**Background**
Container terminals are short of drivers for night and weekend shifts. They need a container reach stacker that lifts, carries and stacks loaded boxes without a driver, and that a person can still drive from a cab. Diesel is on site; charging points are not.

**Goals**
- Carry 45 t in the first row, 27 t in the second and 13 t in the third, with load centres about 2.0, 3.8 and 6.3 m ahead of the front tyres.
- Stack boxes 2.9 m high five, four and three high in those rows.
- Carry a third more than the rated load in every row before tipping forwards on level ground.
- Change between 20 and 40 ft boxes within 25 s.
- Shift a box 700 mm to either side, turn it a quarter turn either way, and pick it up from ground that leans 4° sideways.
- Travel at 25 km/h.
- Never release a hanging box.
- Let a person on either side or at the tail stop the machine.

**Constraints**
- Boxes to ISO 668 with ISO 1161 corner castings: lock centres 5,853 or 11,985 mm by 2,259 mm, slots 124 by 63.5 mm.
- Wheelbase 6.0 m. Chassis at most 4.6 m wide; the tail turns within a radius of 9.5 m.
- Service mass 69 t, for the sake of the paving.
- 24 V supply. Outdoor work in salt air, rain and frost.
- 400 machines a year. Works cost at most 330,000 euros, with at most 100,000 euros of tooling made for this product.
- The maker is a heavy-vehicle works with welding, machining and paint shops. Its suppliers offer forging, moulding, extrusion, stamping, casting of all kinds, plate and tube work, gear cutting, hydraulics and electronics.

---

**Reach and height settle the boom**

The fifth box in row one has its top at 14.5 m, and the same machine must take a box off the ground close to its tyres. I put the boom's pivot 5.75 m behind the front axle and 3.85 m up. The top of row one then needs about 15.1 m from pivot to spreader pin, and a box on the ground about 8.6 m. A rigid boom can't do both. Three sections would add weight at the far end for nothing, since one stage of 7.0 m spans the difference: 8.63 m along the boom when retracted, 15.63 m when out. At 60° and full stroke the lock tips stand at 15.0 m.

The inner boom is a box 780 deep with flanges of 25 and webs of 15. At the mouth, with 45 t at 60°, the load acts 4.73 m out: 45 × 9.81 × 4.73 = 2.09 MN m. On a section modulus of 17.5 million mm³ that is 119 MPa from the load alone.

Plate of 690 MPa would be thinner and lighter. It also costs more and needs closer control of every weld, and the works cost is tight. I take S355 for the frame and for most of boom and spreader, and size the plate for it; only the boom's nose and the main beam need 690 MPa. S355 comes back in the mass, and in the end only the frame can keep it.

**Lifting past a cab**

A single lift cylinder in the middle would run through the cab. Two cylinders stand outside the frame, 2,040 apart. Their shortest lever about the pivot is 2.40 m. With a bore of 250 at 23 MPa they give 2 × 1,129 kN × 2.40 m = 5.4 MN m. The load in row one takes 45 × 9.81 × 8.54 = 3.8 MN m; with boom and spreader I estimate 5.3. A bore of 220 would stop at 4.2. Relief at 28 MPa leaves 6.6 MN m.

The telescope cylinder gives 1,129 kN. At 60° it pushes about 63 t up the slope (535 kN) against some 380 kN of friction on greased pads, because at full stroke the pads stand only 1,540 apart. With friction half as high again it would only just move.

Boom, lift and telescope cylinders, spreader and rear axle are all joined by the same 120 pin of 42CrMo4, twelve in all. At 1,129 kN in double shear it sees 50 MPa. Lugs and bosses are bored in line after welding, since welding pulls them out of true.

**Frame, wheels and weight behind**

A central spine would sit where the gearbox and propeller shaft must go. Two box beams, 240 wide, leave that space free and rise into the towers at the pivot. Flanges of 40 run round the foot of each tower on a radius of 500, so no joint between flanges lies in the bend.

The front axle takes most of the laden weight, an estimated 108 t in row one. I buy a 110 t drive axle and fit twin 18.00-25 tyres, 4.15 m over all. Rolling at 28 km/h with a load needs about 124 t × 9.81 × 0.02 × 7.8 m/s = 190 kW, so a 235 kW diesel with a power-split gearbox suits. The rear wheel on the inside of a bend steers to 68°. The tail's corner then runs on a radius of √(4,204² + 7,390²) = 8.5 m.

With the boom up, each rear wheel carries about 243 kN, 210 from the spindle's shoulder. On a diameter of 160 that is 127 MPa. The steering cylinder gives 184 kN at 14 MPa.

The counterweight comes to about 21.6 t. Seven of its nine pieces are flat plate, flame-cut without tooling. Only the two over the rear wheels need a shape that plate can't follow, so these are sand-cast iron, hollow in front and heavy at the tail where the lever is long. Two patterns are the main tooling for this product. Dies for pressed or forged parts wouldn't pay at 400 a year, so the rest of the structure is cut, folded and welded.

**A spreader that finds its own level**

The spreader hangs free on two pins and stays plumb; two dampers calm it and leave 16° of sway at both ends of the boom's travel. Below a slewing ring, a carrier holds the main beam on two shafts 1,780 apart. The beam can rise off either one by 5°, so uneven ground needs no actuator.

A turned box at full side shift leans the spreader about 15°. That asks an estimated 54 kN m of the rotation; two 80 cm³ motors at 16 MPa, geared 24 and then 128 to 17, give 60. With friction taken high, at 0.15, the side shift must move about 52 t × 9.81 × (sin 15° + 0.15 × cos 15°) = 206 kN. One cylinder pushes while the other pulls, for 291 kN.

Separate cylinders for the two extension beams could drift apart. One motor drives a rack on each beam, with the two pinions joined by a chain. It gives 1,400 N m / 0.06 m = 23 kN; greased pads at 40 ft should ask about 17. At 157 mm/s the 3,066 mm take 19.5 s. At 40 ft each beam carries 22.5 t, 3.62 m beyond its lower pad: 162 MPa with flanges of 40, and about 250 with a 60/40 load and a hoist factor of 1.3.

The sliding pads are cast nylon. In the boom, on the carrier's walls and round the extension beams they lie on steel shims, which take up both weld distortion and wear.

**A lock that can't let go**

Each twistlock carries 110 kN, 92 MPa in its M42 × 3 thread. A landing pin beside it holds a collar in a notch of the lock's crank. A seated box lifts the pin 20 and frees the crank. When the box hangs, it drops about 10 onto the lock's head, the pin follows, and the collar overlaps the crank again by about 6. No software is involved.

**Oil, wires and stopping**

Hoses climb the left tower, run as pipes along the boom, turn in a drag chain and drop through the slewing ring. Four identical CAN nodes switch the valves, lamps and horn. Six lidars look ahead, behind and along both flanks. Buttons on both fenders, both lockers and the tail open a two-channel relay: valves centre, spring brakes close, and the locks stay as they are.

**Building and servicing it**

The frame is welded, bored and painted, then takes the drive axle, power pack, steer axle, wheels and side weights, and after these the tanks and the other weights. The cab goes on rails. The boom is pinned on complete, and the spreader is built aside and hung last. For service the cab slides 1.8 m forwards off the engine. The pads at the boom's mouth are re-shimmed from outside, and the main pins are greased through their ends.

**Check against the brief**

- Loads: to be tested. By calculation the lift at working pressure and the drive axle each have only about 2% in reserve in row one. The estimates can err by more, so the masses have to be worked out piece by piece, and a stronger axle or a wider lift bore chosen if they come out higher. The four front tyres carry about 27 t each, which their supplier has yet to confirm. In their worst cases I estimate 340 MPa in the boom's nose, with the full load at full side shift, and 330 MPa in the main beam's mouths, both close to the yield of S355. So the nose's plates and the main beam's flanges, webs and mouth plates are of S690QL, and no thinner than S355 would be: 690 / 340 = 2.0 against yield. Their welds have to be checked for fatigue.
- Stacking: met. In row one the lock tips clear the fifth box by 0.5 m; rows two and three need 14.1 and 14.5 m from pivot to spreader pin, of the 15.7 there is.
- Tipping: estimated at 1.78, 1.50 and 1.53 times the rated load; to be worked out again with the lighter counterweight, and tested.
- 20 to 40 ft: 19.5 s by calculation; pad friction to be tested.
- Side shift: met, 800 each way, for a box with its weight in the middle. A 40 ft box loaded 60/40 has its weight 1.2 m off, beyond the shafts at 890, so it must be shifted back or the beam leans onto its 5° stop. Such a box could tip as it hangs, so both shafts are load cells, by which the controller keeps its weight between them. Each is rated at 700 kN; all 52 t on one of them would be 510. Sideways lean: met, 5°.
- Quarter turn: missed above a boom angle of about 25° at 20 ft and 14° at 40 ft, where a turned spreader would meet the boom. Rotation has no hard stop, so the controller holds both limits. It also keeps a turned box ahead of the front tyres: half its length is 3.03 or 6.10 m, so 20 ft needs row two and 40 ft row three, with 13 t at most. Hung low enough to clear the boom, the spreader couldn't stack five high. Will the buyer accept a quarter turn with the boom low, and only in those rows?
- Speed: 28 km/h by calculation, without losses. The 25 asked for takes 169 kW at the wheels, of the engine's 235; what gearbox, axle and fan lose has to be worked out, and the speed tested. So has the force for steering at standstill on dry concrete, against the cylinder's 184 kN.
- Wheelbase 6.0 m, width 4.15 m (at most 4.6), tail radius 8.5 m (at most 9.5), lock centres 5,853 and 11,985 by 2,259, lock noses 108 by 60 for slots of 124 by 63.5, 24 V: met.
- Hanging box and stop buttons: to be tested.
- Outdoor work: most steel is painted or zinc-coated, but the racks are bare and need grease; to be tested. The landing springs hold the locks' collars down, and bare spring steel could rust through there, so they are of stainless steel.
- Service mass: missed. I estimate 79 t, 10 t over, the price of S355 and of the counterweight that the heavier spreader and inner boom ask for. The rest of boom and spreader must be of 690 MPa plate too, but thinner, with less counterweight; whether that saves 10 t, and whether the welds of thinner plate last, has to be worked out.
- Cost: not costed. The works cost has to be priced against 330,000 euros, and the tooling against 100,000. S355 in the frame, flat weights, one pin size and the lack of dies serve it; the 690 MPa plate and the measuring shafts add to it.
- Work without a driver: not shown. Lidars, cameras and a computer are in the model; the software that finds, lifts and stacks boxes has to be written and tested. For a person, the cab has a seat, wheel, pedals and joystick.
- The cab doors open only 50°, to stay off the handrail.

The model that follows doesn't have the thinner plate and the lighter counterweight yet. They hold up its release, and so do the sums still open above, the fatigue check of the 690 MPa welds and the buyer's answer about turning.

design.py (build123d, millimetres) builds the pieces and their assembly, and ends with product, the parts list, where each made piece names the folder of its shop programs. Its other words: bodies: what moves as one, the first standing still; joins: how the copies of a body hold; joints: a tree, each at 0 in the pose drawn; stops: copies that meet at the end of a range; loops: pins that close a linkage; couples: gears, screws, belts and cables; rolls: how it runs on the floor; springs: their two ends; cables: drawn only; order: each copy with the way it comes from, and how far; show: about six seconds of the product at work; along: threaded on before the wire is fixed; carries: the load of its use; yearly: how many are made in a year; spec: the ratings, loads, sizes and flows of such a product; drives: what moves each axis; tools: tool points with their payload. Part 1 of 10:

FILE: design.py
"""Autonomous container reach stacker, 45 t, wheelbase 6.0 m.

x points to the machine's left, y to its rear and z up; the origin lies on the ground under the front axle.
Plates are sketched from the datum of their link and centred on their own thickness. Weld beads are not drawn.
Bolts are of class 10.9, and they and all studs are set with locking compound.
"""

import math
import re
from collections import namedtuple

from build123d import *


# ---- Drawing aids

SIDE, FRONT, PLAN = Plane.YZ, Plane.XZ, Plane.XY
LEFT, RIGHT, REAR, AHEAD, UP, DOWN = (1, 0, 0), (-1, 0, 0), (0, 1, 0), (0, -1, 0), (0, 0, 1), (0, 0, -1)
CUT = Mode.SUBTRACT
HERE = Location()
PITCH = {3: 0.5, 4: 0.7, 6: 1, 8: 1.25, 10: 1.5, 12: 1.75, 16: 2, 18: 2.5, 20: 2.5, 24: 3}
CLEAR = {3: 3.2, 4: 4.5, 6: 6.6, 8: 9, 10: 11, 12: 13.5, 16: 17.5, 20: 22, 24: 25}
HEX_HEAD = {6: (10, 4), 8: (13, 5.3), 10: (16, 6.4), 12: (18, 7.5), 16: (24, 10), 20: (30, 12.5), 24: (36, 15)}  # across flats, height
LEAD_IN = 1
EDGE_BREAK = 0.5  # ground off the long free edges of plates before painting
Ram = namedtuple("Ram", "bore outside rod closed stroke neck piston gland pin eye eye_width")


def polar(r, angle):
    return r * math.cos(math.radians(angle)), r * math.sin(math.radians(angle))


def rect(u0, u1, v0, v1, r=0):
    return [(u0, v0, r), (u1, v0, r), (u1, v1, r), (u0, v1, r)]


def centred(width, height, r=0):
    return rect(-width / 2, width / 2, -height / 2, height / 2, r)


def symmetric(half):
    """The corners of one half, followed by their mirror images."""
    return [*half, *[(-u, *rest) for u, *rest in half[::-1] if u]]


def grid(us, vs):
    return [(u, v) for u in us for v in vs]


def plus_minus(value):
    return value, -value


def circle_of(count, r, start=0):
    return [polar(r, start + 360 * k / count) for k in range(count)]


def sized(spots, d):
    return [(u, v, d) for u, v in spots]


def shifted(points, by, closed=False):
    """The line through points, moved to its left; by is one distance, or one for each leg."""
    spots = [Vector(*p[:2]) for p in points]
    legs = [(b - a).normalized() for a, b in zip(spots, spots[1:] + spots[:1] * closed)]
    sides = [(Vector(-w.Y, w.X), by[k] if isinstance(by, list) else by) for k, w in enumerate(legs)]
    moved = []
    for k, spot in enumerate(spots):
        (m, a), (n, b) = sides[k - 1 if k or closed else 0], sides[min(k, len(sides) - 1)]
        skew = m.cross(n).Z
        step = m * a if abs(skew) < 1e-9 else Vector(a * n.Y - b * m.Y, b * m.X - a * n.X) / skew
        moved.append((spot.X + step.X, spot.Y + step.Y))
    return moved


def round_end(before, centre, r, after):
    """Two rounded corners that lead an anticlockwise outline from before, round a circle, to after."""
    def touch(point, way):
        du, dv = point[0] - centre[0], point[1] - centre[1]
        return math.degrees(math.atan2(dv, du) + way * math.acos(r / math.hypot(du, dv)))

    start = touch(before, 1)
    quarter = (touch(after, -1) - start) % 360 / 4
    corners = [polar(r / math.cos(math.radians(quarter)), start + k * quarter) for k in (1, 3)]
    return [(centre[0] + u, centre[1] + v, r) for u, v in corners]


def trace(corners):
    """Draws a closed line through corners (u, v) or (u, v, radius)."""
    spots, arcs = [Vector(*c[:2]) for c in corners], []
    for k, (spot, corner) in enumerate(zip(spots, corners)):
        r = corner[2] if len(corner) > 2 else 0
        back, ahead = (spots[k - 1] - spot).normalized(), (spots[(k + 1) % len(spots)] - spot).normalized()
        half = math.acos(max(-1, min(1, back.dot(ahead)))) / 2
        leg = r / math.tan(half) if r else 0
        arcs.append((spot + back * leg, spot + ahead * leg))
        if r:
            ThreePointArc(arcs[-1][0], spot + (back + ahead).normalized() * (r / math.sin(half) - r), arcs[-1][1])
    for (_, a), (b, _) in zip(arcs, arcs[1:] + arcs[:1]):
        if (b - a).length > 1e-6:
            Line(a, b)


def outline(plane, corners, holes=(), windows=()):
    """A sketch: corners, or a diameter, less round holes (u, v, d) and windows."""
    with BuildSketch(plane) as sketch:
        if not isinstance(corners, list):
            Circle(corners / 2)
        for line, mode in [(corners, Mode.ADD)] * isinstance(corners, list) + [(window, CUT) for window in windows]:
            with BuildLine():
                trace(line)
            make_face(mode=mode)
        for u, v, d in holes:
            with Locations((u, v)):
                Circle(d / 2, mode=CUT)
    return sketch.sketch


def strip(plane, line, t, r=0):
    """The section of a folded plate about its middle line; r is the inside radius, unless a corner has its own."""
    spots = [Vector(*p[:2]) for p in line]
    turns = [0, *[(b - a).cross(c - b).Z for a, b, c in zip(spots, spots[1:], spots[2:])], 0]
    radii = [p[2] if len(p) > 2 else r for p in line]
    faces = [[(u, v, radius + t * (turn * way < 0) if turn else 0) for (u, v), turn, radius in zip(shifted(line, way * t / 2), turns, radii)]
        for way in (1, -1)]
    return outline(plane, faces[0] + faces[1][::-1])


def stepped(start, outside, bores=(), lead_in=LEAD_IN):
    """The half section of a turned piece from z = start. outside and bores list (diameter, z where it ends); outer corners get a lead-in."""
    def wall(steps):
        return [point for (d, z), z0 in zip(steps, [start] + [s[1] for s in steps]) for point in ((d / 2, z0), (d / 2, z))]

    spots = [Vector(*p) for p in wall(outside) + wall(bores or [(0, outside[-1][1])])[::-1]]
    corners = []
    for before, spot, after in zip(spots[-1:] + spots, spots, spots[1:] + spots[:1]):
        broken = lead_in and spot.X and (spot - before).cross(after - spot).Z > 0
        corners += [spot + (other - spot).normalized() * lead_in for other in (before, after)] if broken else [spot]
    return outline(FRONT, [(c.X, c.Y) for c in corners])


def block(xs, ys, zs, r=0, mode=Mode.ADD):
    """A box between two values on each axis, with upright edges rounded by r."""
    extrude(outline(PLAN.offset(zs[0]), rect(*sorted(xs), *sorted(ys), r)), zs[1] - zs[0], dir=UP, mode=mode)


def drum(start, way, d, length, mode=Mode.ADD):
    with Locations(Plane(start, z_dir=way)):
        Cylinder(d / 2, length, align=(Align.CENTER, Align.CENTER, Align.MIN), mode=mode)


def drill(starts, way, d, depth):
    with Locations(*[Plane(start, z_dir=way) for start in starts]):
        Cylinder(d / 2, depth, align=(Align.CENTER, Align.CENTER, Align.MIN), mode=CUT)


def break_edges(plate, normal):
    """Chamfers a plate's outline on both faces."""
    faces = plate.faces().filter_by(GeomType.PLANE).filter_by(normal).sort_by(SortBy.AREA)[-2:]
    chamfer([edge for face in faces for edge in face.outer_wire().edges()], EDGE_BREAK)


def tap_blind(start, way, d, depth):
    """A blind thread with the core hole and drill point under it."""
    core, floor = (d - PITCH[d]) / 2, depth + 3 * PITCH[d]
    section = outline(FRONT, [(0, 0), (d / 2, 0), (d / 2, depth), (core, depth), (core, floor), (0, floor + core * math.tan(math.radians(31)))])
    revolve(Plane(start, z_dir=way) * section, Axis(start, way), mode=CUT)


def threads(starts, way, d, depth, male=False, pitch=None):
    return [{"male": male, "d": d, "pitch": pitch or PITCH[d], "from": list(s), "to": [a + w * depth for a, w in zip(s, way)]} for s in starts]


def tap(listed):
    for thread in listed:
        way = Vector(thread["to"]) - Vector(thread["from"])
        drum(thread["from"], way, thread["d"], way.length, Mode.ADD if thread["male"] else CUT)


def at_z(spots, z):
    return [(u, v, z) for u, v in spots]


def at_y(spots, y):
    return [(u, y, v) for u, v in spots]


def at_x(spots, x):
    return [(x, u, v) for u, v in spots]


def facing(points, way=UP):
    """Places at points, with the piece's z along way."""
    return [Plane(point, z_dir=way).location for point in points]


def each(frames, places):
    return [frame * place for frame in frames for place in places]


def pair(*places, even="x"):
    """The places and their mirror images across x = 0, for a piece that is symmetric along its own axis even."""
    def twin(place):
        plane = Plane(place)
        origin, x, z = (Vector(-v.X, v.Y, v.Z) for v in (plane.origin, plane.x_dir, plane.z_dir))
        return Plane(origin, x_dir=-x if even == "x" else x, z_dir=-z if even == "z" else z).location

    return [*places, *map(twin, places)]


def opposite(*places):
    """The places, and the same half a turn round z."""
    return each([HERE, Rot(0, 0, 180)], places)


def facet_plane(corners):
    a, b, c = (Vector(p) for p in corners[:3])
    return Plane(a, x_dir=b - a, z_dir=(b - a).cross(c - b))


def facet(corners, points=None):
    """Points of a slanted plate (its corners, if none are given) in the plate's own plane."""
    plane = facet_plane(corners)
    return [tuple(plane.to_local_coords(Vector(p)))[:2] for p in points or corners]


def on_facet(corners, x, z):
    """The point of a slanted plate that has this x and z."""
    plane = facet_plane(corners)
    return x, plane.origin.Y - ((x - plane.origin.X) * plane.z_dir.X + (z - plane.origin.Z) * plane.z_dir.Z) / plane.z_dir.Y, z


def facet_place(corners, t):
    return facet_plane(corners).offset(t / 2).location


def seat(point, outward, base):
    """A pin joint: z is the pin's axis, 0 at the outer lug's face; y points to the lugs' base."""
    return Plane(point, x_dir=Vector(base).cross(Vector(outward)), z_dir=outward).location


def aim(start, end, pin):
    """Places of a cylinder's barrel and rod between two eyes."""
    return [Plane(point, x_dir=pin, z_dir=Vector(end) - Vector(start)).location for point in (start, end)]


def where(frame, *point):
    return list((frame * Pos(*point)).position)


def span(a, b):
    return math.dist(a, b)


def ram_barrel(ram):
    """A cylinder's barrel along z from its eye, whose pin lies along x."""
    floor = ram.neck + ram.outside - ram.bore
    mouth = floor + ram.piston + ram.stroke
    extrude(outline(SIDE, [(-ram.eye / 2, ram.neck), *round_end((-ram.eye / 2, ram.neck), (0, 0), ram.eye / 2, (ram.eye / 2, ram.neck)),
        (ram.eye / 2, ram.neck)], [(0, 0, ram.pin)]), ram.eye_width / 2, both=True)
    revolve(stepped(ram.neck, [(ram.outside, mouth + ram.gland)], [(0, floor), (ram.bore, mouth), (ram.rod + 0.2, mouth + ram.gland)], 0), Axis.Z)


def ram_rod(ram):
    """The rod with its piston, down z from its eye."""
    back = ram.neck + ram.outside - ram.bore - ram.closed
    revolve(stepped(back, [(ram.bore - 0.2, back + ram.piston), (ram.rod, -ram.eye / 2 + 10)], lead_in=0), Axis.Z)
    for way in (1, -1) if ram.rod > ram.eye_width else ():
        block((way * ram.eye_width / 2, way * ram.rod), plus_minus(ram.rod), (-0.7 * ram.eye, 0), mode=CUT)
    drum((-ram.eye_width / 2, 0, 0), LEFT, ram.eye, ram.eye_width)
    drill([(-ram.eye_width / 2, 0, 0)], LEFT, ram.pin, ram.eye_width)


def gear(teeth, module, backlash):
    """An involute wheel of 20 degrees with a tooth on +x."""
    pitch_r = teeth * module / 2
    base_r, root_r = pitch_r * math.cos(math.radians(20)), pitch_r - 1.25 * module

    def half_angle(r):
        rolled = math.acos(base_r / max(r, base_r))
        return math.degrees((math.pi * module / 2 - backlash) / 2 / pitch_r + math.tan(math.radians(20)) - math.radians(20) - math.tan(rolled) + rolled)

    with BuildSketch() as sketch:
        with BuildLine():
            for k in range(teeth):
                rise, fall = ([polar(r, 360 * k / teeth + way * half_angle(r)) for r in (root_r, pitch_r, pitch_r + module)] for way in (-1, 1))
                ThreePointArc(*rise)
                Line(rise[2], fall[2])
                ThreePointArc(*fall)
                Line(fall[0], polar(root_r, 360 * (k + 1) / teeth - half_angle(root_r)))
        make_face()
    return sketch.sketch


# ---- Standard joints

MAIN_PIN, PIN_PLAY = 120, 0.2
LUG_T, LUG_R, LUG_FOOT, LUG_HEIGHT = 60, 160, 160, 200
FORK = 290  # over both lugs of a main pin
EYE_WIDTH = FORK - 2 * LUG_T - 2
BOSS_D, BUSH_D, PRESS_FIT, WELD_GAP = 240, 140, 0.08, 0.2
KEEPER_T, KEEPER_FLAT, KEEPER_PLAY = 16, 48, 0.2  # axle holder after DIN 15058, in a slot milled across the pin
KEEPER_SPOTS = grid(plus_minus(55), [79])
STUB_D, STUB_BASE, STUB_LENGTH, STUB_EYE = 50, 80, 52, 50
WASHER_T = 8
LAMP_D, LAMP_TAB_T, LAMP_TAB_REACH, LAMP_DEPTH = 8, 8, 90, 12
LAMP_STUD = threads([(0, 0, 0)], DOWN, LAMP_D, LAMP_TAB_T, male=True)
SENSOR_FOOT_T, SENSOR_BOLTS, SENSOR_CABLE_D = 6, grid(plus_minus(60), [0]), 14  # two M6 hold a measuring sensor's heading
PIN_END, GREASEWAY_D, GREASEWAY, GREASE_HOLE_D, GREASE_HOLE_Z = KEEPER_T + 20, 14.5, 160, 6, -110
GREASE_GROOVE_Z, GREASE_GROOVE_W, GREASE_GROOVE_D = GREASE_HOLE_Z + FORK / 2, 8, MAIN_PIN + 4
NIPPLE_D, NIPPLE_PITCH, NIPPLE_DEPTH = 16, 1.5, 14  # button-head nipple, DIN 3404
NIPPLE_THREAD = threads([(0, 0, 0)], DOWN, NIPPLE_D, 8, male=True, pitch=NIPPLE_PITCH)
GROMMET_WALL, GROMMET_LIP = 10, 5
ANCHOR, ANCHOR_T, ANCHOR_EYE = (80, 145), 10, 25  # two of them hold the end link of a drag chain
ON_PIN = [Pos(0, 0, PIN_END)]

# ---- Frame

WHEELBASE, AXLE_Z = 6000, 825
DECK, BELLY, FRAME_FRONT, FRAME_TAIL, TAIL_TOP = 1800, 500, -240, 7050, 2300
BEAM_IN, BEAM_OUT, SIDE_T, FRAME_T = 520, 760, 16, 20  # the two box beams, from the middle
BEAM_X, FLANGE_W, FLANGE_INSET, FRAME_BEND = (BEAM_IN + BEAM_OUT) / 2, BEAM_OUT - BEAM_IN - 2 * SIDE_T, 25, 50
PIVOT = (5750, 3850)
AXLE_SEAT_Z, AXLE_SEAT_T, AXLE_SEAT_END = 1000, 60, 480
ARCH_Y, REAR_DECK_Y, REAR_DECK_Z, REAR_DECK_T = 4880, 5150, 1820, 40
UNDERSIDE = [(AXLE_SEAT_END, AXLE_SEAT_Z + AXLE_SEAT_T), (1250, BELLY), (ARCH_Y, BELLY), (ARCH_Y, 1450), (REAR_DECK_Y, REAR_DECK_Z)]
TOWER_REAR = [(5580, TAIL_TOP), (5640, 2900), (5880, 3480)]
TOWER_FRONT = [(5400, 3960), (5000, 3520), (4680, 3000), (4440, DECK)]
NECK_Y, NECK_T, NECK_R = 3700, 40, 500  # the heavy flanges round the foot of a tower: where the front one starts, thickness, radius
SERVICE_D, CABLE_WAYS, SUCTION_WAY, PIPE_HOLE = 220, [(150, 1560), (1600, 1560), (4400, 1000)], (2700, 700), (3150, 1600)  # y, z
SERVICE_HOLES = sized([*CABLE_WAYS, SUCTION_WAY, PIPE_HOLE], SERVICE_D)
TANK_Y, TANK_LENGTH = 3275, 1750
TANK_BOLTS = grid([-750, -250, 250, 750], [1385])
AXLE_BOLTS = grid([400, 650], plus_minus(200))
FRONT_PLATE_T, FRONT_LAMPS = 60, grid(plus_minus(460), [1640])
TAIL_STOPS, SIDE_STOP_Z = grid(plus_minus(BEAM_X), [1450]), 1200  # emergency stops on the tail and on both sides
COVER_Y, COVER_LENGTH, COVER_HALF, COVER_T = [700, 2100, 3500], 1395, 600, 5
CAB_CHAIN_X, CAB_CHAIN, CAB_CHAIN_Y = 300, (50, 36, 5), (2200, 3950, 3560)  # width, height, wall; fixed end, bend, moving end
CAB_CHAIN_BOLTS = grid(plus_minus(38), [CAB_CHAIN_Y[0] + 20])
COVER_SCREWS, COVER_HOLE_X, COVER_HOLE_D = grid(plus_minus(575), plus_minus(600)), 365, 60
ENGINE_COVER_SCREWS = grid(plus_minus(575), [NECK_Y - COVER_Y[2] - 60, -600])  # clear of the towers' flanges
DECK_SCREWS = [(x, y + dy) for y, screws in zip(COVER_Y, (COVER_SCREWS, COVER_SCREWS, ENGINE_COVER_SCREWS)) for x, dy in screws]
CROSS_Y, CROSS_T = 1040, 40
VALVE_Z, VALVE_BOLTS = 1480, grid(plus_minus(260), plus_minus(90))
NODE_SCREWS = grid(plus_minus(45), [0])
FRONT_NODE, REAR_NODE = (0, 1200), (-330, 1690)  # x, z on the cross plates
ACCUMULATORS, FOOT_BOLTS = grid(plus_minus(400), [1150]), grid(plus_minus(60), plus_minus(120))
ROCK_Z, ROCK_Y, ROCK_RANGE, ROCK_STOP_X = 1290, 185, 3, 420
ROCK_STOP_Z = ROCK_STOP_X * math.tan(math.radians(ROCK_RANGE)) - LUG_HEIGHT / math.cos(math.radians(ROCK_RANGE))
TOP_WEIGHT_BOLTS = grid([790], [5300, 6100, 6850])
DECK_WEIGHT_Y, DECK_WEIGHT_BOLTS = 6300, grid([0], plus_minus(400))  # the front bolt ends between the axle hangers, clear of their welds
TAIL_T, TAIL_BOLTS = 40, grid(plus_minus(400), [1150, 2050])
SIDE_WEIGHT_BOLTS = grid([950, 1500], [650, 1550])
LIFT_X, LIFT_FOOT = 1020, (1040, 1310)
LIFT_SEATS = pair(seat((LIFT_X + FORK / 2, *LIFT_FOOT), LEFT, DOWN))
PIVOT_SEATS = pair(seat((BEAM_X + FORK / 2, *PIVOT), LEFT, DOWN))
BOTH_LUGS = [HERE, Pos(0, 0, LUG_T - FORK)]
SHELF_T, SHELF_Y, GUSSET_T, GUSSET_Y = 70, (-LUG_FOOT, 400), 50, (1005, 1180)
SHELF_Z = LIFT_FOOT[1] - LUG_HEIGHT - SHELF_T / 2
GUSSET_EDGE = [(BEAM_OUT, -310), (LIFT_X + 150, -40)]  # from the shelf's underside
GUSSET_SLOPE = math.degrees(math.atan2(GUSSET_EDGE[1][1] - GUSSET_EDGE[0][1], GUSSET_EDGE[1][0] - GUSSET_EDGE[0][0]))
LIFT_FLOOR_W, LIFT_FLOOR_T, BACKER_RUN_OUT = GUSSET_Y[1] - GUSSET_Y[0] - GUSSET_T, 30, 120
CAB_RAM_X, CAB_RAM_Y, CAB_LUG_H, CAB_LUG_X = 450, (-110, 3740), 100, 510
CAB_RAM_Z, CAB_RAM_BOLTS = DECK + FRAME_T + CAB_LUG_H, grid([400, 470], plus_minus(85))
MOUNTS, MOUNT_Z, MOUNT_H, BRACKET_T = grid(plus_minus(445), [2580, 4100]), 980, 70, 30
COOLER_Y, COOLER_Z, COOLER_BOLTS = 4590, 800, grid(plus_minus(400), plus_minus(60))

# ---- Fenders, stairs, platform and lockers

FENDER_OUT, FENDER_T = 2060, 8
FENDER = [(-435, 1740), (-435, 1826), (60, 1862), (625, 1850), (1075, 360)]
FENDER_RIBS, LAMP_BRACKET_Y, FENDER_HOLE, FENDER_HOLE_D = (-200, 480), -300, (1760, -120), 30
FENDER_LAMPS, FENDER_INDICATOR = [(1730, 1965), (1810, 2105), (1950, 2095)], (1930, 1915)
FENDER_STOP = (1950, 825)  # x, y of the emergency stop behind each front wheel
FENDER_MAT, FENDER_MAT_X, FENDER_MAT_Y = (560, 440, 3), 1050, (-185, 340)
STAIR_Y, STAIR_W, STAIR_T = 2060, 650, 8
TREADS, TREAD_DEPTH, TREAD_T = [(1875, 450), (1665, 700), (1500, 950), (1400, 1200)], 250, 4  # x of the middle, height
PLATFORM_Y, PLATFORM_OUT, PLATFORM_Z, PLATFORM_SKIRT, PLATFORM_T = (2950, 4440), 1510, 1960, 150, 6
STEP_Y, STEP_Z, STEP_BRACKET_T = PLATFORM_Y[0] - STAIR_W / 2, 1650, 12  # the step from the landing to the platform
RAIL_D, RAIL_WALL, RAIL_BEND, RAIL_X, RAIL_Y, RAIL_H, KNEE_RAIL_H = 42.4, 3.2, 110, 1470, (3010, 4380), 1090, 540
RAIL_FOOT_D, RAIL_FOOT_T = 80, 12
GRAB_PATH = [(0, -550), (0, 420), (-300, 1020), (-300, 1200)]  # x, z
TANK_OUT, TANK_BOTTOM, TANK_TOP, TANK_T, TANK_BACK_T = 1750, 385, 1335, 6, 10
LOCKER_Y, LOCKER_LENGTH, LOCKER_FLOOR, LOCKER_T, LOCKER_COVER_T = 4395, 470, 520, 8, 3
LOCKER_SCREWS, LOCKER_LEDGE, LOCKER_LIP_Z = plus_minus(160), 50, 600
LOCKER_BOLTS, LOCKER_VENTS = grid([1000, 1560], plus_minus(115)), grid([880, 1640], [-150, -50, 50, 150])
CAB_RAIL_X, CAB_RAIL_H, CAB_RAIL_W, CAB_RAIL_T, CAB_RAIL_Y = 730, 200, 80, 12, (-200, 4000)
LIDAR_TABS = pair(Pos(1950, FENDER[0][0] - FENDER_T / 2 - LAMP_TAB_REACH, 1770) * Rot(0, 0, 180))  # ahead of the fenders, free to the front and side
RAIL_PATH = [(RAIL_Y[0], 0), (RAIL_Y[0], RAIL_H), (RAIL_Y[1], RAIL_H), (RAIL_Y[1], 0)]  # y, z
GRAB_FOOT, RAIL_CAP_T = Pos(1460, STAIR_Y - STAIR_W / 2 - STAIR_T - RAIL_D / 2, TANK_TOP) * Rot(0, 0, 30), 4

# ---- Drive axle and driveline

FRONT_TRACK, TWIN_SPACING, REAR_TRACK = 3030, 620, 2600
WHEEL_BOLTS, DISC_T = circle_of(18, 250, 10), 20
HUB_FACE, HUB_PILOT, PILOT_PLAY = FRONT_TRACK / 2 - DISC_T, 428, 0.4
AXLE_CLAMP_Z, HALF_SHAFT_D, SPINDLE_D, FINAL_DRIVE = 540, 110, 260, 24
PINION_END, OUTPUT_END, SHAFT_FLANGE_D, SHAFT_FLANGE_T = 680, 2180, 220, 20
SHAFT_BOLTS = circle_of(8, 88, 22.5)
HUB_THREADS = threads(at_z(WHEEL_BOLTS, HUB_FACE), DOWN, 24, 40)
FLANGE_THREADS = threads(at_z(SHAFT_BOLTS, 0), DOWN, 16, SHAFT_FLANGE_T + 5)
AXLE_UNIT = "drive axle 110 t with differential, planetary hub reducers 24:1, wet disc brakes and spring-applied parking brake"
CRANK_Z, GEARBOX_Y, BELL_Y = 1250, 2300, 3250
FAN_Y, FAN_Z, FAN_RING_D, FAN_RING_T = 4385, 1330, 800, 5
SHROUD_Y, FAN_GAP, BOOT_LAP, BOOT_T, BOOT_GRIP = (FAN_Y - 55, FAN_Y + 50), 30, 22, 3, 0.04  # the engine moves in the gap on its rubber mounts
BELL_BOLTS, PUMP_SPOTS, PUMP_BOLTS = circle_of(12, 466.7 / 2, 15), grid(plus_minus(160), [1420]), grid(plus_minus(57), plus_minus(57))  # SAE 2 housing, SAE C pads
ENGINE_THREADS = threads([(x, BELL_Y, CRANK_Z + z) for x, z in BELL_BOLTS], REAR, 10, 25)
GEARBOX_THREADS = threads([(a + x, GEARBOX_Y, b + z) for a, b in PUMP_SPOTS for x, z in PUMP_BOLTS], REAR, 12, 30)
GEARBOX_UNIT = "power-split gearbox 235 kW with hydrostatic pump and motor, speed sensor and controller"
MOUNT_THREADS = threads([(0, 0, 0)], UP, 16, 25) + threads([(0, 0, MOUNT_H)], DOWN, 16, 25)
COOLER_THREADS = threads(at_z(COOLER_BOLTS, 0), UP, 12, 25)
FOOT_T = 15
FRONT_HUBS = [Pos(0, 0, AXLE_Z) * Rot(0, angle, 0) for angle in (90, -90)]
SHAFT_ENDS = [Pos(0, PINION_END, AXLE_Z) * Rot(-90, 0, 0), Pos(0, OUTPUT_END, AXLE_Z) * Rot(90, 0, 0)]
PUMPS = [Pos(x, GEARBOX_Y, z) * Rot(90, 0, 0) for x, z in PUMP_SPOTS]
VALVE = Pos(0, CROSS_Y + CROSS_T / 2, VALVE_Z) * Rot(-90, 0, 0)
ACCUMULATOR_PLACES = [Pos(x, CROSS_Y - CROSS_T / 2, z) * Rot(90, 0, 0) for x, z in ACCUMULATORS]

# ---- Steer axle

KINGPIN_X, KINGPIN_D, KINGPIN_BOSS_D, KINGPIN_RETAINER_T = 880, 100, 170, 30
STEER_PLATE_T, STEER_WEB_T, STEER_WEB_Y = 50, 30, 70
STEER_HALF = ROCK_Z - LUG_HEIGHT - AXLE_Z  # half the beam's height
STEER = Pos(0, WHEELBASE, AXLE_Z)
KNUCKLE_HALF, KNUCKLE_D, KNUCKLE_BORE, KNUCKLE_FACE, KNUCKLE_T, KNUCKLE_FLANGE_T = 200, 220, 160, 130, 40, 50
BEARING_T, BEARING_STAND = 45, 5  # width of a tapered bearing, and how far its cone stands out
KINGPIN_BEARING, HUB_BEARING, INNER_BEARING = (KINGPIN_D, 180, 63), (130, 200, BEARING_T), (160, 240, 51)
BEARING_PRESS, BEARING_SLIDE, HUB_SHIM_T, KINGPIN_SHIM_T = 0.04, 0.03, 1, 3
HUB_RETAINER_T, HUB_BOLTS, HUB_THREAD, WEDGE_WASHER = 25, circle_of(4, 42, 45), 42, (21.4, 30.7, 3.4)
SPINDLE_COLLAR, SPINDLE_FILLET, ABUTMENT_T = 200, 12, 15
KINGPIN_END = STEER_HALF + 5
STEER_ARM, STEER_ARM_ANGLE, STEER_LINK, STEER_RAM_Y, LINK_T = 290, 86, 200, 200, 20
STEER_BORE, STEER_ROD, STEER_BARREL, STEER_EYE_NECK, LINK_BUSH_D = 180, 125, 210, 85, 60  # the rod bears the side force of a link at full lock
LINK_GREASEWAY, LINK_GREASE_Z, KNUCKLE_NIPPLE = 38, 15, (0, -KNUCKLE_D / 2, 62)
STEER_INNER = 68


def steer_rod_end(turn):
    """x of the steering rod's eye with the left knuckle turned inward by this angle."""
    x, y = polar(STEER_ARM, STEER_ARM_ANGLE - turn)
    return KINGPIN_X + x - math.sqrt(STEER_LINK**2 - (y - STEER_RAM_Y) ** 2)


STEER_ROD_X = steer_rod_end(0)
STEER_STROKE = steer_rod_end(STEER_INNER) - STEER_ROD_X
ARM_EYE = (KINGPIN_X + polar(STEER_ARM, STEER_ARM_ANGLE)[0], polar(STEER_ARM, STEER_ARM_ANGLE)[1])
STEER_RAM_BOLTS = grid([*plus_minus(160), *plus_minus(240)], plus_minus(135))
KNUCKLES = [STEER * Pos(KINGPIN_X, 0, 0), STEER * Pos(-KINGPIN_X, 0, 0) * Rot(0, 180, 0)]
REAR_HUBS = each(KNUCKLES, [Rot(0, 90, 0)])
HUB_START, HUB_END, HUB_D, HUB_BACK_D, HUB_FLANGE_Z, HUB_FLANGE_T = 230, 560, 260, 290, 520, 40  # from the kingpin
CAP_SCREWS = circle_of(4, 115, 45)
ROCK_SEATS = [seat((0, WHEELBASE + way * (ROCK_Y + FORK / 2), ROCK_Z), (0, way, 0), DOWN) for way in (1, -1)]
KEEPER_BOLTS = facing(at_z(KEEPER_SPOTS, KEEPER_T))
ON_STUB, ON_WASHER = [Pos(0, 0, STUB_LENGTH)], [Pos(0, 0, STUB_LENGTH + WASHER_T)]
BOTH_WAYS = [HERE, Rot(180, 0, 0)]
KINGPIN_BEARINGS = each(each(KNUCKLES, BOTH_WAYS), [Pos(0, 0, KNUCKLE_HALF + BEARING_STAND)])
KINGPINS = [STEER * Pos(x, 0, 0) for x in plus_minus(KINGPIN_X)]
KINGPIN_FEET = each(KINGPINS, [Pos(0, 0, -KINGPIN_END) * Rot(180, 0, 0)])
STEER_UNIT = "through-rod steering cylinder 180/125 with 42CrMo4 rod, bronze-bushed eyes and two-channel stroke sensor"
LINK_HALF = KNUCKLE_T / 2 + 0.5 + LINK_T
LINK_ANGLE = math.degrees(math.atan2(ARM_EYE[1] - STEER_RAM_Y, ARM_EYE[0] - STEER_ROD_X))
LINK_PINS = pair(STEER * Pos(STEER_ROD_X, STEER_RAM_Y, 0), STEER * Pos(*ARM_EYE, 0))
INNER_BEARINGS = each(REAR_HUBS, [Pos(0, 0, HUB_START - BEARING_STAND) * Rot(180, 0, 0)])
HUB_BEARINGS = each(REAR_HUBS, [Pos(0, 0, HUB_END + BEARING_STAND)])

# ---- Wheels

TYRE_W, RIM_R, RIM_W, RIM_FLANGE_R, RIM_T, TREAD_BARS = 500, 317, 330, 380, 12, 22  # 18.00-25 on a 13.00-25 rim
FRONT_WHEELS = each(FRONT_HUBS, [Pos(0, 0, (FRONT_TRACK - TWIN_SPACING) / 2), Pos(0, 0, (FRONT_TRACK + TWIN_SPACING) / 2) * Rot(180, 0, 0)])
REAR_WHEELS = each(REAR_HUBS, [Pos(0, 0, REAR_TRACK / 2 - KINGPIN_X)])

# ---- Tanks and what stands on them

TANK_BEND, TANK_PADS, TANK_PAD_T, FILLER, NECK_D, NECK_BORE = 60, grid([1250], plus_minus(520)), 20, (1580, 0), 96, 80
OUTLET, OUTLET_L, FUEL_BORE = (SUCTION_WAY[0] - TANK_Y, SUCTION_WAY[1]), 60, 8
TANKS = pair(Pos(0, TANK_Y, 0), even="y")
TANK_IN = BEAM_OUT + TANK_BACK_T
TANK_PAD_PLACES = pair(*[Pos(x, TANK_Y + y, TANK_TOP + TANK_PAD_T) * Rot(0, 0, 90) for x, y in TANK_PADS[::-1]])
OUTLETS = pair(*facing([(TANK_IN, *SUCTION_WAY)], RIGHT))
OIL_FILLER = (FILLER[0], -740)  # at the far end from the silencer
FILLERS = [tank * Pos(*spot, TANK_TOP) for tank, spot in zip(TANKS, (FILLER, OIL_FILLER))]
MANHOLE, MANHOLE_D, MANHOLE_RIM, MANHOLE_T, MANHOLE_BOLTS = (1150, 150), 200, 290, 8, circle_of(6, 122)
MANHOLES = pair(Pos(MANHOLE[0], TANK_Y + MANHOLE[1], TANK_TOP + TANK_PAD_T), even="y")
DRAIN, DRAIN_D, DRAIN_PITCH, DRAIN_BOSS_T, BAFFLE_Y = (1450, 0), 20, 1.5, 15, 350
DRAINS = each(TANKS, [Pos(*DRAIN, TANK_BOTTOM - DRAIN_BOSS_T) * Rot(180, 0, 0)])
DRAIN_THREAD = threads([(0, 0, 0)], DOWN, DRAIN_D, 14, male=True, pitch=DRAIN_PITCH)
FUEL_PICKUP, OIL_PICKUP = (14, 3, 60), (88.9, 3.2, 270)  # tube, wall and bend radius
PICKUPS = pair(Pos(TANK_IN, *SUCTION_WAY), even="y")

# ---- Supply, computer and control nodes

LOCKER_X = (LOCKER_BOLTS[0][0] + LOCKER_BOLTS[-1][0]) / 2
LOCKER_THREADS = threads(at_z(grid(plus_minus(LOCKER_X - LOCKER_BOLTS[0][0]), [0]), 0), UP, 10, 20)
LOCKER_PLACES = pair(*[Pos(LOCKER_X, LOCKER_Y + y, LOCKER_FLOOR) for _, y in LOCKER_BOLTS[:2]])
NODE_SIZE, NODE_WALL, NODE_FLOOR, NODE_LEDGE, NODE_WELL, NODE_CORNER = (192, 142, 50), 14, 5, 14, 136, 10
NODE_ROOM = (NODE_SIZE[0] - 2 * NODE_WALL, NODE_SIZE[1] - 2 * NODE_WALL)
REBATE_W, REBATE_DEPTH, GASKET_T, SEAL_T = 5, 1.6, 2, 1  # the lid squeezes the gasket by a fifth
REBATE = (NODE_ROOM[0] + 2 * REBATE_W, NODE_ROOM[1] + 2 * REBATE_W, NODE_CORNER + REBATE_W)
BOARD_SIZE, BOARD_T, BOARD_THREAD, BOARD_SCREWS = (160, 104), 1.6, 8, grid(plus_minus(73), plus_minus(42))
LID_T, LID_SCREWS = 5, grid([-70, 0, 70], plus_minus((NODE_SIZE[1] + REBATE[1]) / 4)) + grid(plus_minus((NODE_SIZE[0] + REBATE[0]) / 4), [0])
GLANDS = at_y(grid(plus_minus(35), [36]), -NODE_SIZE[1] / 2)
GLAND_THREAD = threads([(0, 0, 0)], DOWN, 20, NODE_WALL, male=True, pitch=1.5)
LOCKERS = pair(Pos(0, LOCKER_Y, 0), even="y")
SIDE_STOPS, BUTTON_NUT_H = each(LOCKERS, facing([(TANK_OUT, 0, SIDE_STOP_Z)], LEFT)), 4
BUTTON_NUT_THREAD = threads([(0, 0, 0)], UP, LAMP_D, BUTTON_NUT_H)
FRAME_NODES = [Pos(FRONT_NODE[0], CROSS_Y - CROSS_T / 2, FRONT_NODE[1]) * Rot(90, 0, 0),
    Pos(REAR_NODE[0], ARCH_Y - CROSS_T / 2, REAR_NODE[1]) * Rot(0, 0, 180) * Rot(90, 0, 0)]

# ---- Counterweights

SIDE_WEIGHT_T, DECK_WEIGHT_T, DECK_WEIGHTS, TAIL_WEIGHT_T, TAIL_WEIGHT_TOP = 200, 160, 3, 150, 2260
TOP_WEIGHT = [(765, 4700), (1720, 4700), (1800, 4860), (1800, 5900), (1200, FRAME_TAIL), (765, FRAME_TAIL)]
TOP_WEIGHT_LEAN, TOP_WEIGHT_H = [25, 70, 115, 90, 25, 15], 490  # how far each side leans in
HUMP, HUMP_LEAN, HUMP_H = [(860, 5400), (1440, 5400), (1440, 6300), (860, 6300)], [40, 400, 120, 15], 380
HUMP_BLEND = 25
CAST_WALL = 50  # a top weight is too thick to be cast solid, and is cored in front, where its lever is short
CORE_END, CORE_LEAN, CORE_FILLET = 6310, 15, 18  # where its heavy tail begins, and the degrees by which the core's end leans forward
TAIL_CORE = [(990, 6150), (1400, 6150), (1090, 6820), (990, 6820)]  # a tongue of the core keeps the tail within the foundry's thickest wall
TAIL_CORE_H, TAIL_CORE_R, TAIL_CORE_DRAFT = 270, 40, 3
REFLECTOR, REFLECTOR_SPOTS, WEIGHT_REFLECTOR = (36, 120, 6), [(FENDER_OUT + FENDER_T, 200, 1825), (TANK_OUT, 2800, 1220)], (5650, 90)
WEIGHT_SIDE = Pos(TOP_WEIGHT[2][0], 0, REAR_DECK_Z) * Rot(0, -math.degrees(math.atan2(TOP_WEIGHT_LEAN[2], TOP_WEIGHT_H)), 0)
REFLECTORS = pair(*[place * Rot(0, 90, 0) for place in (*[Pos(*spot) for spot in REFLECTOR_SPOTS], WEIGHT_SIDE * Pos(0, *WEIGHT_REFLECTOR))])
TAIL_LAMP_AT, TAIL_LAMP_H, TAIL_LAMP_BOLTS = (1560, 5350), 175, grid([0], plus_minus(250))
TAIL_LAMP_D, TAIL_LAMP_WELL, TAIL_LAMP_SEAT = 12, 30, 45  # its bolts seat on steel sleeves in two wells, and screw into the casting
REAR_LAMPS, REAR_LIDARS = grid(plus_minus(650), [2100]), plus_minus(700)
TAIL_END = FRAME_TAIL + TAIL_T + 2 * TAIL_WEIGHT_T
WEIGHT_HORN_X, WEIGHT_HORN_Z = 250, (1000, 1200)
LIFTING_D, LIFTING_DEPTH, LIFTING_X, SIDE_LIFTING = 24, 45, plus_minus(300), (1270, 0, REAR_DECK_Z - 5)  # threads for eye bolts
TOP_LIFTING, TAIL_LIFTING = [(1000, 4950), (1560, 5800)], (1000, 6900)  # through a top weight's roof, and in its heavy tail
TAIL_LAMPS = pair(Pos(*TAIL_LAMP_AT, REAR_DECK_Z + TOP_WEIGHT_H))
REAR_LIDAR_HOLES = [(x + dx, 0, TAIL_WEIGHT_TOP) for x in REAR_LIDARS for dx, _ in SENSOR_BOLTS]
SIDE_LIDAR = (1870, 4920, 1790)  # hangs beside a weight seat, and looks along the flank and round the rear wheel
SIDE_LIDARS = pair(Pos(*SIDE_LIDAR) * Rot(0, 180, 0) * Rot(0, 0, 90))
LIDARS = LIDAR_TABS + [Pos(x, TAIL_END - TAIL_WEIGHT_T / 2, TAIL_WEIGHT_TOP) for x in REAR_LIDARS] + SIDE_LIDARS

# ---- Cab

CAB_UNDER = CAB_RAM_Z + CAB_LUG_H
CAB_FLOOR_T, CAB_HALF, CAB_REAR, CAB_ROOF, CAB_ROOF_T, CAB_SKIN, GLASS_T = 15, 700, 3900, 3560, 10, 4, 8
CAB_FLOOR = CAB_UNDER + CAB_FLOOR_T
PILLAR, PILLAR_WALL, PILLAR_Y, FRONT_PILLAR = 70, 4, (2935, CAB_REAR - 35), (545, 2635)
CAB_NOSE = [(CAB_HALF - 2, 2899), (600, 2590, 120), (0, 2410, 1500), (-600, 2590, 120), (2 - CAB_HALF, 2899)]
COWL_TOP, HEADER_H, GLASS_LAP = 2390, 80, 40
COWL_PANEL_HALF, COWL_PANEL_Z = 480, (CAB_FLOOR + 40, COWL_TOP - GLASS_LAP - 10)
DOOR_Y, DOOR_Z, DOOR_T, DOOR_BAR = (2935, 3855), (2070, 3530), 6, (2870, 2920)
DOOR_HANDLE, DOOR_HINGES, DOOR_STOPS, HINGE_STAND, DOOR_OPENS = (3005, 2895), (2350, 3250), (2450, 3150), 12, 50
DOOR_LOCK_BOLTS, SPINDLE_SQUARE, LATCH_T, LATCH_REACH = grid([0], plus_minus(30)), 10, 6, 60
LATCH_Z = -DOOR_T - PILLAR - 0.5  # the latch's face, from the door's outside
DOOR_LOCK_THREADS = threads(at_z(DOOR_LOCK_BOLTS, 0), UP, 6, 13)
HANDLE_THREAD = threads([(0, 0, LATCH_Z - LATCH_T + 0.2)], UP, 6, 17)
DOOR_HINGE_UNIT, DOOR_LOCK_UNIT = "weld-on steel friction hinge 20 x 140", "quarter-turn door lock with handle and detents"
ROOF_HOLE = (-560, 2740)  # for the lamp's cable and plug
SKYLIGHT, ANTENNAS = rect(-450, 450, 2700, 3500, 80), grid(plus_minus(600), [3750])
HANGER_X, SLIDE_Y, SLIDE_BOLTS, SLIDE_PLAY, CAB_TRAVEL = 640, (2830, 3720), plus_minus(70), 1, 1800
SLIDE_SIDE_PLAY = 2.5  # takes up what the welded rails and hangers stray
SEAT_AT, COLUMN_AT, CONSOLE_AT, CAB_NODE = (0, 3400), (0, 2720), (-430, 3250), (400, 3700)
CAB_HARNESS = (COVER_HOLE_X, 3520)
CAB_CHAIN_Z = (DECK + COVER_T + CAB_CHAIN[1] / 2, CAB_UNDER - ANCHOR_EYE)
CAB_ANCHORS = [seat((CAB_CHAIN_X + x, CAB_CHAIN_Y[2] + 20, CAB_UNDER), LEFT, DOWN) for x in plus_minus((CAB_CHAIN[0] + ANCHOR_T) / 2 + 1)]
CAB_FOOT_THREADS = threads(at_z(FOOT_BOLTS, 0), UP, 12, 25)
CAB_RAM = Ram(bore=63, outside=75, rod=40, closed=CAB_RAM_Y[1] - CAB_RAM_Y[0] - CAB_TRAVEL, stroke=CAB_TRAVEL, neck=50, piston=50, gland=50, pin=STUB_D, eye=84, eye_width=STUB_EYE)
CAB_STUBS = facing([(CAB_RAM_X + STUB_LENGTH / 2, y, CAB_RAM_Z) for y in CAB_RAM_Y], RIGHT)
FRONT_PILLAR_D = 60.3
CAB_LAMP = Pos(-510, 2600, CAB_ROOF + CAB_ROOF_T + LAMP_TAB_REACH) * Rot(90, 0, 0)

HINGE_PLACES = pair(*[Pos(CAB_HALF + HINGE_STAND, DOOR_Y[1] + HINGE_STAND, z) for z in DOOR_HINGES], even="z")
DOOR_LOCKS = pair(Pos(CAB_HALF + DOOR_T, *DOOR_HANDLE) * Rot(0, 90, 0) * Rot(0, 0, 90), even="y")
LATCH_BACKS = each(DOOR_LOCKS, facing([(0, 0, LATCH_Z - LATCH_T)], DOWN))
DOOR_SWITCH, DOOR_SWITCH_OUT = (660, 3010, 3465), 12  # its tab's inner face; it looks at the top of the door's front stile
DOOR_SWITCHES = pair(*facing([DOOR_SWITCH], RIGHT))
SLIDE_BLOCKS = pair(*[Pos(HANGER_X, y, DECK + CAB_RAIL_H / 2) * Rot(0, 90, 0) for y in SLIDE_Y])
CAB_NODES = [Pos(*CAB_NODE, CAB_FLOOR)]
CAB_RAM_PLACES = aim((CAB_RAM_X, CAB_RAM_Y[0], CAB_RAM_Z), (CAB_RAM_X, CAB_RAM_Y[1], CAB_RAM_Z), LEFT)

# ---- Boom: y runs forward from the pivot, z up, and the machine's left is -x

BOOM_ANGLE, BOOM_RANGE, TELESCOPE = 16, (0, 60), 7000
BOOM = Pos(0, *PIVOT) * Rot(-BOOM_ANGLE, 0, 0) * Rot(0, 0, 180)
OUTER_Y, OUTER_Z, OUTER_HALF, OUTER_WEB = (-750, 8300), (-145, 785), 440, 430
OUTER_FLANGE_T, INNER_FLANGE_T, BOOM_WEB_T = 30, 25, 15
PAD_GAP, PAD_SHIM_T, PAD_PLAY = 45, 4, 1.5  # shims of 1 to 8 take up what the welded boxes stray, and the pads' wear
PAD_T = PAD_GAP - PAD_SHIM_T - PAD_PLAY
INNER_Y, INNER_HALF, INNER_FLANGE_HALF = (-640, 8400), OUTER_WEB - BOOM_WEB_T - PAD_GAP, 410
INNER_Z = (OUTER_Z[0] + OUTER_FLANGE_T + PAD_GAP, OUTER_Z[1] - OUTER_FLANGE_T - PAD_GAP)
BOOM_AXIS = sum(OUTER_Z) / 2
PAD_SIZE, PAD_BOLTS, PAD_Z = (140, 300), plus_minus(70), (BOOM_AXIS - 250, BOOM_AXIS + 250)
CORNER_PAD, PAD_X = (120, 400), plus_minus(353)
CORNER_PAD_BOLTS, INSERT_D, INSERT_L = grid([30], [-140, 0, 140]), 30, 30  # inboard of the inner boom's welds
INSERT_THREAD = threads([(0, 0, 0)], UP, 16, INSERT_L)
ROOF_DOUBLER_Y, ROOF_DOUBLER_T = (4800, 7000), 40
MOUTH_PAD_Y, TAIL_PAD_Y, SUPPORT_Y = OUTER_Y[1] - CORNER_PAD[1] / 2, INNER_Y[0] + CORNER_PAD[1] / 2, 6900
MOUTH_SIDE_PAD_Y = OUTER_Y[1] - PAD_SIZE[1] / 2
COLLAR_Y, COLLAR_T = (8030, 8280), 25
TELESCOPE_EYES, PIN_ACCESS, PIN_WAY = (-450, 7320), 240, 160
TELESCOPE_RAM = Ram(bore=250, outside=285, rod=200, closed=TELESCOPE_EYES[1] - TELESCOPE_EYES[0], stroke=TELESCOPE, neck=175, piston=160, gland=160,
    pin=MAIN_PIN, eye=240, eye_width=EYE_WIDTH)
TELESCOPE_SEATS = [BOOM * seat((-FORK / 2, y, BOOM_AXIS), RIGHT, base) for y, base in zip(TELESCOPE_EYES, (AHEAD, REAR))]
BULKHEAD_T, BOOM_TAIL_T, INCLINOMETER, DRAW_WIRE = 60, 100, (1450, 560), (280, BOOM_AXIS - 100)
DRAW_WIRE_BOLTS = grid(plus_minus(78), [0])
DRAW_WIRE_HOLES = [(DRAW_WIRE[0], DRAW_WIRE[1] + z) for z, _ in DRAW_WIRE_BOLTS]
DRAW_WIRES = [BOOM * Pos(DRAW_WIRE[0], TELESCOPE_EYES[0] - LUG_HEIGHT, DRAW_WIRE[1]) * Rot(-90, 0, 0) * Rot(0, 0, 90)]
WIRE_TAB_Y, WIRE_TAB_W, WIRE_EYE_D = -400, 50, 9  # the wire stands 0.12 to 7.12 m out of its sensor
BOOM_INCLINOMETERS = pair(BOOM * Pos(OUTER_WEB, *INCLINOMETER) * Rot(0, 90, 0) * Rot(0, 0, 90))
LIFT_TOP = (2780, 290)
WING_SEATS = pair(BOOM * seat((LIFT_X + FORK / 2, *LIFT_TOP), LEFT, UP))
WING_T, WING_CAP_T, WING_CAP_Z, WING_TIP_X = 15, 50, 130, LIFT_X - FORK / 2
WING_RIB_Y, WING_RIB_T = [LIFT_TOP[0] + y for y in plus_minus(140)], 30  # a rib and a cheek before and behind the eye close the fork
WING_RAKES = (0.85, -0.15)  # of its front and rear edges


def wing_section(x, front, rear, low, high):
    return [(x, front, low), (x, front + WING_RAKES[0] * (high - low), high), (x, rear + WING_RAKES[1] * (high - low), high), (x, rear, low)]


WING_ROOT = wing_section(OUTER_WEB, 3370, 2150, -85, 725)
WING_TIP = wing_section(WING_TIP_X, 2880, 2640, 140, LIFT_TOP[1] + WING_CAP_Z)
WING_FRONT, WING_TOP, WING_REAR, WING_BOTTOM = [[WING_ROOT[k], WING_ROOT[(k + 1) % 4], WING_TIP[(k + 1) % 4], WING_TIP[k]] for k in range(4)]
WING_LAMP = on_facet(WING_FRONT, 770, 310)
PIPE_X, PIPE_Z, PIPE_D, CLAMP_Y = -490, (150, 220, 290), 30, (1300, 4700, 6100, 6600, 7600)
PIPE_WAY = rect(450, 535, PIPE_Z[0] - 35, PIPE_Z[-1] + 35)
# The spreader's three lines climb the outside of the left tower, through two clamps.
TOWER_PIPES = [(4550, 1490), (4550, 1900), (4610, 2330), (4800, 2780), (5090, 3220), (5520, 3520), (6050, 3450)]
TOWER_CLAMPS = [Pos(BEAM_OUT, (y0 + y1) / 2, (z0 + z1) / 2) * Rot(math.degrees(math.atan2(z1 - z0, y1 - y0)), 0, 0) * Rot(0, 0, 180) * Pos(OUTER_WEB, 0, -PIPE_Z[1])
    for (y0, z0), (y1, z1) in zip(TOWER_PIPES[2:4], TOWER_PIPES[3:5])]
HORN_Z, HORN_T, HORN_OUT, HORN_Y = 230, 40, 720, (-330, 420, 1000)
DOUBLER_Y, DOUBLER_T = (-620, 1080), 40
HORN_IN = OUTER_WEB + DOUBLER_T
HORN_PEAKS = [(HORN_IN, y, 725) for y in HORN_Y[:2]]
HORN_EDGE = [(HORN_OUT, y, HORN_Z + HORN_T) for y in HORN_Y[:2]]
HORN_COVER = [HORN_EDGE[0], HORN_EDGE[1], HORN_PEAKS[1], HORN_PEAKS[0]]
HORN_FRONT = [HORN_EDGE[1], (HORN_IN, HORN_Y[2], HORN_Z + HORN_T), HORN_PEAKS[1]]
HORN_REAR = [(HORN_IN, HORN_Y[0], HORN_Z + HORN_T), HORN_EDGE[0], HORN_PEAKS[0]]
CHAIN_X, CHAIN_W, CHAIN_T, CHAIN_Z, CHAIN_BEND_Y, CHAIN_FIXED_Y = -630, 130, 80, (-40, 540), 3830, 7750
TRAY_Y, TRAY_T, TRAY_W, TRAY_ARMS = (4000, 7850), 4, 180, (4500, 6200, 7500)
TRAY_DRAINS, TRAY_DRAIN_D = range(4200, 7500, 570), 50
TUBE_Y, TUBE, TUBE_WALL, TUBE_ARMS = (5050, 8800), 140, 5, (8480, 8720)
BOOM_LAMP_Y, BOOM_LAMPS, BEACON = 7350, grid(plus_minus(75), [OUTER_Z[0] - 90]), (-385, -690)
CHAIN_WALL, CHAIN_BOLTS = 8, grid(plus_minus(35), [CHAIN_FIXED_Y - 60])
CHAIN_THREADS = threads(at_z(CHAIN_BOLTS, CHAIN_Z[0] - CHAIN_T / 2), UP, 8, CHAIN_WALL)


def pad_ring(ys, half, zs, way):
    """Four corner pads, with their x toward the middle, and four side pads round a boom section; way is 1 if they stand outward."""
    level = [Plane((x, ys[0], z), x_dir=(-x, 0, 0), z_dir=(0, 0, way * up)).location for z, up in zip(zs, (-1, 1)) for x in PAD_X]
    upright = [Pos(side * half, ys[1], z) * Rot(0, 90 * way * side, 0) for side in (1, -1) for z in PAD_Z]
    return each([BOOM], level), each([BOOM], upright)


TAIL_PADS = pad_ring((TAIL_PAD_Y, TAIL_PAD_Y), INNER_HALF, INNER_Z, 1)
MOUTH_PADS = pad_ring((MOUTH_PAD_Y, MOUTH_SIDE_PAD_Y), OUTER_WEB - BOOM_WEB_T, (OUTER_Z[0] + OUTER_FLANGE_T, OUTER_Z[1] - OUTER_FLANGE_T), -1)
IN_FORK = [Pos(0, 0, -FORK / 2)]
ON_SHIM = [Pos(0, 0, PAD_SHIM_T)]

# ---- Inner boom and nose

SWING_PIN, NOSE_FRONT, NOSE_KNEE, NOSE_T, LEG_IN, ARCH_Z = (8630, -910), 9090, -700, 20, 225, -460
NOSE_BROW, NOSE_TOP_T = [(8950, INNER_Z[1]), (NOSE_FRONT, 560)], 20
LEG_TOP, NOSE_WAY_Y = ARCH_Z + 100, 8745  # the signal lamps' leads pass there
NOSE_DIAPHRAGMS = [BOOM * Pos(0, 0, z) for z in (LEG_TOP, INNER_Z[0])]
SWING_X = 300
SWING_SEATS = pair(seat(where(BOOM, -SWING_X - FORK / 2, *SWING_PIN), LEFT, DOWN))
DAMPER_X, DAMPER_TOP, EAR_T = 481, (9000, 430), 40
DAMPER_PIN_D, DAMPER_PIN_BASE, DAMPER_PIN_L, DAMPER_PIN_FILLET = 70, 100, 54, 2  # for a spherical plain bearing GE70
SIGNAL_LAMPS = grid([-130, 0, 130], [-260])
NOSE_HOSES = (0, 120)  # x, z of the hose clamp on the front plate
DAMPER_TOP_STUBS = pair(*facing([where(BOOM, DAMPER_PIN_L / 2 - DAMPER_X, *DAMPER_TOP)], LEFT))
NOSE_CLAMP = BOOM * Pos(PIPE_Z[1] + NOSE_HOSES[0], NOSE_FRONT - OUTER_WEB, NOSE_HOSES[1]) * Plane((0, 0, 0), x_dir=AHEAD, z_dir=RIGHT).location
TUBE_ANCHORS = [BOOM * seat((CHAIN_X + x, TUBE_Y[0] + 70, CHAIN_Z[1]), LEFT, AHEAD) for x in plus_minus((TUBE + ANCHOR_T) / 2)]
TELESCOPE_PLACES = aim(*[where(BOOM, 0, y, BOOM_AXIS) for y in TELESCOPE_EYES], LEFT)
SUPPORT_X, SUPPORT_Z = INNER_HALF - BOOM_WEB_T - PAD_GAP, BOOM_AXIS - INNER_Z[0] - INNER_FLANGE_T - PAD_GAP  # from the cylinder's axis
SUPPORTS = [BOOM * Pos(0, SUPPORT_Y, BOOM_AXIS) * Rot(0, 90 * k, 0) * Pos(0, 0, reach) for k, reach in enumerate(2 * (SUPPORT_Z, SUPPORT_X))]
TELESCOPE_UNIT = "hydraulic cylinder 250/200 x 7000 with hollow rod 200 x 25, guide cross, and regenerating and holding valves"
WING_LAMPS = pair(BOOM * facet_plane(WING_FRONT).offset(WING_T).location * Pos(*facet(WING_FRONT, [WING_LAMP])[0]))

# ---- Lift cylinders


def lift_length(angle):
    y, z = polar(math.hypot(*LIFT_TOP), angle + math.degrees(math.atan2(LIFT_TOP[1], LIFT_TOP[0])))
    return span((PIVOT[0] - y, PIVOT[1] + z), LIFT_FOOT)


LIFT_RAM = Ram(bore=250, outside=290, rod=160, closed=lift_length(BOOM_RANGE[0]), stroke=lift_length(BOOM_RANGE[1]) - lift_length(BOOM_RANGE[0]), neck=170,
    piston=100, gland=100, pin=MAIN_PIN, eye=230, eye_width=EYE_WIDTH)
LIFT_EYES = [((x, *LIFT_FOOT), where(BOOM, -x, *LIFT_TOP)) for x in plus_minus(LIFT_X)]
LOCK_VALVE = (560, 760)  # along the barrel

# ---- Spreader: heights count from the swing pin

SPREADER = Pos(*where(BOOM, 0, *SWING_PIN))
HALVES = each([SPREADER], opposite(HERE))
LOCK_X, LOCK_Y, EXTENSION, LANDING_Z = 5853 / 2, 2259 / 2, (11985 - 5853) / 2, -1814  # ISO 668, 20 and 40 ft
MAIN_X, MAIN_HALF, MAIN_Z, MAIN_FLANGE_T, MAIN_WEB_T = 2750, 380, (-1424, -794), 20, 12
MAIN_MID = sum(MAIN_Z) / 2
MAIN_ROOM = (MAIN_Z[0] + MAIN_FLANGE_T, MAIN_Z[1] - MAIN_FLANGE_T)
SLIDE_GAP, SLIDE_PAD, BEAM_PAD, SLIDE_PAD_BOLTS = 30, (110, 170), (230, 300), plus_minus(60)
